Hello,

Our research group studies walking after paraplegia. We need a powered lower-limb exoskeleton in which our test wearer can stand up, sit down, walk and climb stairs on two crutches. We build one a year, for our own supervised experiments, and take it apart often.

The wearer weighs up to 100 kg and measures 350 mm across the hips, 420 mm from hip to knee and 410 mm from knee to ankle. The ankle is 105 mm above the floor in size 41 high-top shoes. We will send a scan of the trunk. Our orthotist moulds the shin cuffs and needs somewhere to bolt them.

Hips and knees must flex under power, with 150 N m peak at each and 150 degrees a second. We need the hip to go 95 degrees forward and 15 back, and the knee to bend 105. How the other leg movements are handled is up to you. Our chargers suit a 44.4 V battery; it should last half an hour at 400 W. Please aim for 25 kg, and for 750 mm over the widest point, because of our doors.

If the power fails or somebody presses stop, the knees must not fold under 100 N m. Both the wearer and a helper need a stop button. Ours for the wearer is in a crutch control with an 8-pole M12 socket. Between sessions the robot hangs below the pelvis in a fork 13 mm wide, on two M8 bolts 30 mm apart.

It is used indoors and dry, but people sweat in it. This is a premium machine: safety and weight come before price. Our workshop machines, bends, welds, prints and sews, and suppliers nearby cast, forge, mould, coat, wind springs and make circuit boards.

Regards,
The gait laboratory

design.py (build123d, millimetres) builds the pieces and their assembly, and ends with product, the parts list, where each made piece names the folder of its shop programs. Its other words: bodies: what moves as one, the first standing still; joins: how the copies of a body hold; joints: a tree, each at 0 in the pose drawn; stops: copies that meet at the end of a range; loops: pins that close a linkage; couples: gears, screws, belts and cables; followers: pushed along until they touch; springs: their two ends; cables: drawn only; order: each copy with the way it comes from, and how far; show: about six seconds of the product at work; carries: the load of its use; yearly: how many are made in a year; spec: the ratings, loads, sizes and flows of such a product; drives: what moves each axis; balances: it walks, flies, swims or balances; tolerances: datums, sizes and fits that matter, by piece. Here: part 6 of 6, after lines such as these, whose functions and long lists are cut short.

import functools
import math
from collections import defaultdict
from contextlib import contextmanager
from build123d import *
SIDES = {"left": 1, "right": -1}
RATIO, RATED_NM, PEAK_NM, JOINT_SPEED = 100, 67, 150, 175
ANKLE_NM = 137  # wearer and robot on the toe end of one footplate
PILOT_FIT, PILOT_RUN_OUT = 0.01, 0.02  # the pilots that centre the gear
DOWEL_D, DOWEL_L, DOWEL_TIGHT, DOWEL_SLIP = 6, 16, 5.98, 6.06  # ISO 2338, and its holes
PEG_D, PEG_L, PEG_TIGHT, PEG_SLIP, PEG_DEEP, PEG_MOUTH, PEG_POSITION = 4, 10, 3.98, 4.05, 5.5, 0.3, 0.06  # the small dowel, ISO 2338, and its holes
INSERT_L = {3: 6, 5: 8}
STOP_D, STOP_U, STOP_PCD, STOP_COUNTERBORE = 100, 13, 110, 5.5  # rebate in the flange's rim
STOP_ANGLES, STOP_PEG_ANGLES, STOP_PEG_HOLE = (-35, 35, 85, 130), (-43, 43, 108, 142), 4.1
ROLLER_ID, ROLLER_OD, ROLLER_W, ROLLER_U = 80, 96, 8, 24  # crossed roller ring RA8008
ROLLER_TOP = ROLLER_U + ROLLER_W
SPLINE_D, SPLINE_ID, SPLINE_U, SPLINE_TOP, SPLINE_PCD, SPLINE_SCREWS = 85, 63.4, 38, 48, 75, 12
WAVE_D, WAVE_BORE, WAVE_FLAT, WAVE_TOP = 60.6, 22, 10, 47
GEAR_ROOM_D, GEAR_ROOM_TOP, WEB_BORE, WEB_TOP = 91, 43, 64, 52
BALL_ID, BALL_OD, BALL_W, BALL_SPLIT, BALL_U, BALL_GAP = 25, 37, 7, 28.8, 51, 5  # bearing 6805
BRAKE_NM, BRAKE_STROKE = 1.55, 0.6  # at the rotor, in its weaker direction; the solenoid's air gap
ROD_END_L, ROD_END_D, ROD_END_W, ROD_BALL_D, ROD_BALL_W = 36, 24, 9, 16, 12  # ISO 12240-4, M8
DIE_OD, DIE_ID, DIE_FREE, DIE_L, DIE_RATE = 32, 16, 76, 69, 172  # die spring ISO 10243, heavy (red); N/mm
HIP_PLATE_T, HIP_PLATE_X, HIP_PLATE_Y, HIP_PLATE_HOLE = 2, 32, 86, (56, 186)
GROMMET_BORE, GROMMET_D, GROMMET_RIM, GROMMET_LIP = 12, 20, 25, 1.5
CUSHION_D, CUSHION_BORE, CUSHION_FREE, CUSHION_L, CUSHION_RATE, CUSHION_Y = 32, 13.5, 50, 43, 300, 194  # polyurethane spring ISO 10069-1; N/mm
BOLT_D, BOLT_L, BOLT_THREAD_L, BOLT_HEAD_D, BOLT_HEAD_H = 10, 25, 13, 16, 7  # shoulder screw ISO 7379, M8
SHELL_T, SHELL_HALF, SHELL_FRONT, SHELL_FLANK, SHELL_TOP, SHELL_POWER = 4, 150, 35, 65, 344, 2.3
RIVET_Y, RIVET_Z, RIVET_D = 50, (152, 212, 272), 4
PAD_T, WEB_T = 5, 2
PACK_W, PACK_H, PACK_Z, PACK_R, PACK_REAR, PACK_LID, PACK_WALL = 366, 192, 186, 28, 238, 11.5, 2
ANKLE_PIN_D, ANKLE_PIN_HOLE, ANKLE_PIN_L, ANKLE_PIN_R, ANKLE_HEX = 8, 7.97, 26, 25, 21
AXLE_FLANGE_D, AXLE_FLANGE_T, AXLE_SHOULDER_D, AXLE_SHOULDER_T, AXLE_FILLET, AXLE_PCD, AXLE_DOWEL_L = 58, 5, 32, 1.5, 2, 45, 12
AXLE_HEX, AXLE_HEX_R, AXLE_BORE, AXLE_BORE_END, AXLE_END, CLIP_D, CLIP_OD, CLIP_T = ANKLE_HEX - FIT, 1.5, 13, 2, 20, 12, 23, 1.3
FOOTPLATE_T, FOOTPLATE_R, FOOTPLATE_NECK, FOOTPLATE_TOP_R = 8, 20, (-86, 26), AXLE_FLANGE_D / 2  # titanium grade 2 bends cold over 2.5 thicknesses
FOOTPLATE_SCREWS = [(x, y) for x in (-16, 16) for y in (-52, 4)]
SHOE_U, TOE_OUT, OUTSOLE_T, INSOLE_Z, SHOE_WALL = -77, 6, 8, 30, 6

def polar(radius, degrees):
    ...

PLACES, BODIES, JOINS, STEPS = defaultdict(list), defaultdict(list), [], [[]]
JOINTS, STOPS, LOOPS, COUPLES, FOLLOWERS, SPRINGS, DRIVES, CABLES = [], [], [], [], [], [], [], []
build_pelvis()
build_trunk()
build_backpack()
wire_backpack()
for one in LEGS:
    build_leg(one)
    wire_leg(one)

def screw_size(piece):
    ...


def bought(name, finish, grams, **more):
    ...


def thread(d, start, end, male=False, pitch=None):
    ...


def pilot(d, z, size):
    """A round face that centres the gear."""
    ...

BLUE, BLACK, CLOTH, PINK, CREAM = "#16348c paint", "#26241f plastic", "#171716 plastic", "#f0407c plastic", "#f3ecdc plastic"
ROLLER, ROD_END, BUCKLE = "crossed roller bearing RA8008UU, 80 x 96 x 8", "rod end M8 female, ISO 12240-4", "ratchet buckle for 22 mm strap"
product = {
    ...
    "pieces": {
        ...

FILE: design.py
        "Sole lead plug": bought("keyed in-line plug and socket, 6 mm, 10 poles, on the sole sensor's lead", "black plastic", 2, material="PA6"),
        "Case grommet": bought(f"slit rubber grommet {GROMMET_BORE} x {GROMMET_D}, for a {PACK_WALL} mm wall", "black rubber", 1, material="rubber"),
        "Plate grommet": bought(f"slit rubber grommet {GROMMET_BORE} x {GROMMET_D}, for a {HIP_PLATE_T} mm wall", "black rubber", 1, material="rubber"),
        "Cable tie": bought("nylon cable tie 100 x 2.5, cut off", "black plastic", 0.2, material="PA6"),
        "Rod end": bought(ROD_END, "steel", 35, threads=[thread(8, (0, 0, ROD_END_L), (0, 0, ROD_END_L - 16))]),
        "Rod end ball": bought(ROD_END, "steel", 10),
        "Die spring": bought(f"die spring ISO 10243, heavy, {DIE_OD} x {DIE_FREE} free length, {DIE_RATE} N/mm", "red paint", 185, material="spring steel"),
        "Swing cushion": bought(f"polyurethane spring ISO 10069-1, 90 Shore A, {CUSHION_D} x {CUSHION_FREE} free length, {CUSHION_RATE} N/mm", "yellow plastic", 38, material="TPU"),
        "Shoulder bolt, thread lock": bought(f"shoulder screw ISO 7379, {BOLT_D} x {BOLT_L}, M8", "blackened steel", 26, threads=[thread(8, (0, 0, 0), (0, 0, -BOLT_THREAD_L), True)]),
        "Wide bush": bought("flanged bush 16 x 18 x 12, faced to 8, steel-backed bronze with PTFE", "bronze", 5, material="phosphor bronze"),
        "Long bush": bought("flanged bush 16 x 18 x 17, steel-backed bronze with PTFE", "bronze", 8, material="phosphor bronze"),
        "Ankle bush": bought("flanged bush 25 x 28 x 11.5, faced to 8.5, steel-backed bronze with PTFE", "bronze", 12, material="phosphor bronze"),
        "Pivot bush": bought("flanged bush 20 x 23 x 16.5, steel-backed bronze with PTFE", "bronze", 15, material="phosphor bronze"),
        "Ratchet buckle": bought(BUCKLE, "black plastic", 22, material="PA6-GF30"),
        "Buckle catch": bought(BUCKLE, "aluminium", 2),
        **{f"{strap} strap": bought(f"toothed ladder strap 22 x {length}, with a plain tail to sew on", CLOTH, grams, material="TPU")
           for strap, length, grams in (("Upper", 270, 13), ("Middle", 440, 21), ("Belt", 260, 13))},
        "Strap ring": bought("welded D-ring for 50 mm webbing, wire 4", "stainless steel", 15, material="stainless steel 304"),
        "Sole pressure sensor": bought("sole pressure sensor film, 8 points", "orange plastic", 2, material="PET"),
        **{f"{side.capitalize()} {piece}": bought(f"high-top sneaker, {side}, size 41", finish, grams, material=material, **more) for side in SIDES for piece, finish, grams, material, more in (
            ("sneaker", "#f4f1ea plastic", 270, "leather", {"threads": [thread(5, (*p, OUTSOLE_T + FOOTPLATE_T), (*p, OUTSOLE_T + FOOTPLATE_T + 13)) for p in FOOTPLATE_SCREWS]}),
            ("ankle strap", PINK, 12, "leather", {}), ("laces", CLOTH, 5, "fabric", {}))},
        "Large washer M6": bought("large washer ISO 7094 M6, 22 x 2", "steel", 5),
        "Dowel 6x16": {"bought": f"ISO2338 {DOWEL_D}x{DOWEL_L}"},
        "Dowel 6x12": {"bought": f"ISO2338 {DOWEL_D}x{AXLE_DOWEL_L}"},
        "Dowel 4x10": {"bought": f"ISO2338 {PEG_D}x{PEG_L}"},
        "Stop pin": {"bought": f"ISO2338 {ANKLE_PIN_D}x{ANKLE_PIN_L}"},
        "E-clip": {"bought": f"DIN6799 {CLIP_D}"},
        "Thin nut M8": {"bought": "ISO4035 M8"},
        "Nut M8, thread lock": {"bought": "ISO4032 M8"},
        "Nut M3": {"bought": "ISO4032 M3"},
        "Lock nut M12": {"bought": "ISO7040 M12"},
        "Washer M12": {"bought": "ISO7089 M12"},
        "Washer M8": {"bought": "ISO7089 M8"},
        "Washer M4": {"bought": "ISO7089 M4"},
        "Rivet": {"bought": f"RIVET {RIVET_D}x{SHELL_T + PAD_T + 0.8}"},
        **{f"Insert M{d}": {"bought": f"INSERT M{d}x{length}"} for d, length in INSERT_L.items()},
        **{piece: {"bought": " ".join(screw_size(piece))} for piece in PLACES if " screw M" in piece},
    },
    "tolerances": {
        "Output flange": {"features": [{"at": (*polar(STOP_PCD / 2, a), STOP_U - 2), "position": PEG_POSITION} for a in sorted({a * hand for a in STOP_PEG_ANGLES for hand in SIDES.values()})]},
        **{stop: {"features": [{"at": (*polar(STOP_PCD / 2, a), 2), "position": PEG_POSITION} for a in STOP_PEG_ANGLES]} for stop in ("Hip stop", "Knee stop")},
        "Bearing housing": {"features": [pilot(ROLLER_OD, ROLLER_U + 4, "H6")]},
        "Flexspline housing": {"features": [pilot(ROLLER_OD - PILOT_FIT, ROLLER_TOP + 3, "js6"), pilot(SPLINE_D, SPLINE_TOP - 2, "H6"), pilot(WEB_BORE, SPLINE_TOP + 2, "H6")]},
        "Motor plate": {"features": [pilot(WEB_BORE - PILOT_FIT, SPLINE_TOP + 2, "js6"), pilot(BALL_OD, BALL_U + 4, "H6")]},
        "Input shaft": {"features": [pilot(WAVE_BORE - PILOT_FIT, WAVE_TOP - 2, "js6")]},
        "together": [["Ankle axle", side.capitalize() + " footplate"] for side in SIDES],
    },
    "bodies": dict(BODIES),
    "joins": JOINS,
    "joints": JOINTS,
    "stops": STOPS,
    "loops": LOOPS,
    "couples": COUPLES,
    "followers": FOLLOWERS,
    "springs": SPRINGS,
    "drives": DRIVES,
    "balances": True,  # it walks, but it is the wearer who keeps the balance, with two crutches
    # Rails:  44.4 V: battery - 40 A fuse - two DC relays in series - a 20 A fuse and an XT60 for each leg - leg plug - hip drive - knee drive (red and black silicone cores, 2.5 mm2).
    #         Each drive draws 10 A at most. From 53 V the shunt regulator, behind the relays, takes what the drives give back.
    #         12 V, 3 A: battery - a fuse of its own - main switch - converter - computer and each leg's logic (blue lead to the leg plug, then the green cable's spare pairs).
    #         12 V, 0.5 A: main switch - a second converter, proof against a short - stop loops, their relays and the crutch control. No other rail is in the crutch's lead.
    #         5 V: made in each servo drive for its encoders and sensors.
    # Battery: charged through the socket on the backpack's top; its monitor reports to the computer (thin grey lead), which warns at the crutch before it runs flat.
    # Motors: each on its own servo drive on the thigh beam, 7.5 A rated, held to 12 A for the gear's sake (orange cables: three phases and the thermistor).
    #         The drives slow to 20 degrees a second over the last 5 degrees before a stop.
    # Brakes: a second orange cable takes U, V and W from each motor's plug to its relay, whose break contacts close them on two resistors of 3.9 ohm (white pairs):
    #         7.4 A and 148 N m at 175 degrees a second, and less in proportion below. The coils get their 12 V through a relay of the stop circuit (thin yellow lead),
    #         and their return through the drive's brake output (brown), so a stop, a drive's fault and a dead battery each brake without software.
    #         The resistors only damp, so each knee also has a spring-applied holding brake. Its solenoid lies in parallel with that knee's relay coil: the brown cable
    #         brings the 12 V to the drive's brake plug, and a thin brown pair runs on through the knee. It takes 1 A for 0.2 s, one knee after the other, then 0.13 A.
    #         Without power a helper lifts it by pressing the armature, under the side lid. The hips stay damped, so the wearer can be seated. There are no fans.
    # Encoders: motor head - joint head - that joint's servo drive (grey cables). Sole sensors: the knee drive's analogue inputs (thin black cables).
    # Data: computer - leg plug - hip drive - knee drive by EtherCAT (green cables); the crutch control's lead leaves the distribution board by the gland.
    # Stop: two loops, each through the crutch control's button and last through the stop button (yellow cable), feed one relay each; a latch keeps them open until it is reset.
    #       The computer reads both loops and both relays' contacts, and at each start the drives measure their brake resistors through the brake contacts
    #       and push against the set knee brakes.
    # Each leg is wired on the bench, and is plugged in under its upper hip plate.
    "cables": CABLES,
    "order": STEPS[0],
    "show": [
        {"move": {side + " knee brake": BRAKE_STROKE for side in SIDES}, "seconds": 0.1},
        {"move": {"right swing": -2, "left swing": 6, "left hip": 38, "left knee": 62, "left ankle": 10, "right hip": -4}, "seconds": 0.9},
        {"move": {"right swing": 0, "left swing": 0, "left hip": 20, "left knee": 2, "left ankle": -12, "right hip": -16, "right knee": 4, "right ankle": 10}, "seconds": 0.8},
        {"move": {"left swing": -2, "right swing": 6, "left hip": -2, "left knee": 0, "left ankle": 0, "right hip": 42, "right knee": 62, "right ankle": 5}, "seconds": 0.9},
        {"move": {"left swing": 0, "right swing": 0, "right hip": 24, "right knee": 2, "right ankle": -16, "left hip": -20, "left knee": 4, "left ankle": 14}, "seconds": 0.8},
        {"move": {"right hip": 2, "right knee": 0, "right ankle": 0, "left swing": 11, "left hip": 76, "left knee": 92, "left ankle": 4}, "seconds": 1.2},
        {"move": {"right hip": 0, "left swing": 0, "left hip": 0, "left knee": 0, "left ankle": 0}, "seconds": 1.2},
        {"move": {side + " knee brake": 0 for side in SIDES}, "seconds": 0.1},
    ],
    "carries": [{"on": ["Left sneaker-1", "Right sneaker-1"], "newtons": 1000}],  # a wearer of 100 kg stands on their own legs, which the drives hold straight
    "spec": {"grams": 25000, "volts": 44.4, "watts": 400, "run_hours": 0.5,
             "loads": [{"joint": drive["joint"], "newton_metres": PEAK_NM} for drive in DRIVES] + [{"joint": side + " ankle", "newton_metres": ANKLE_NM} for side in SIDES]},
}
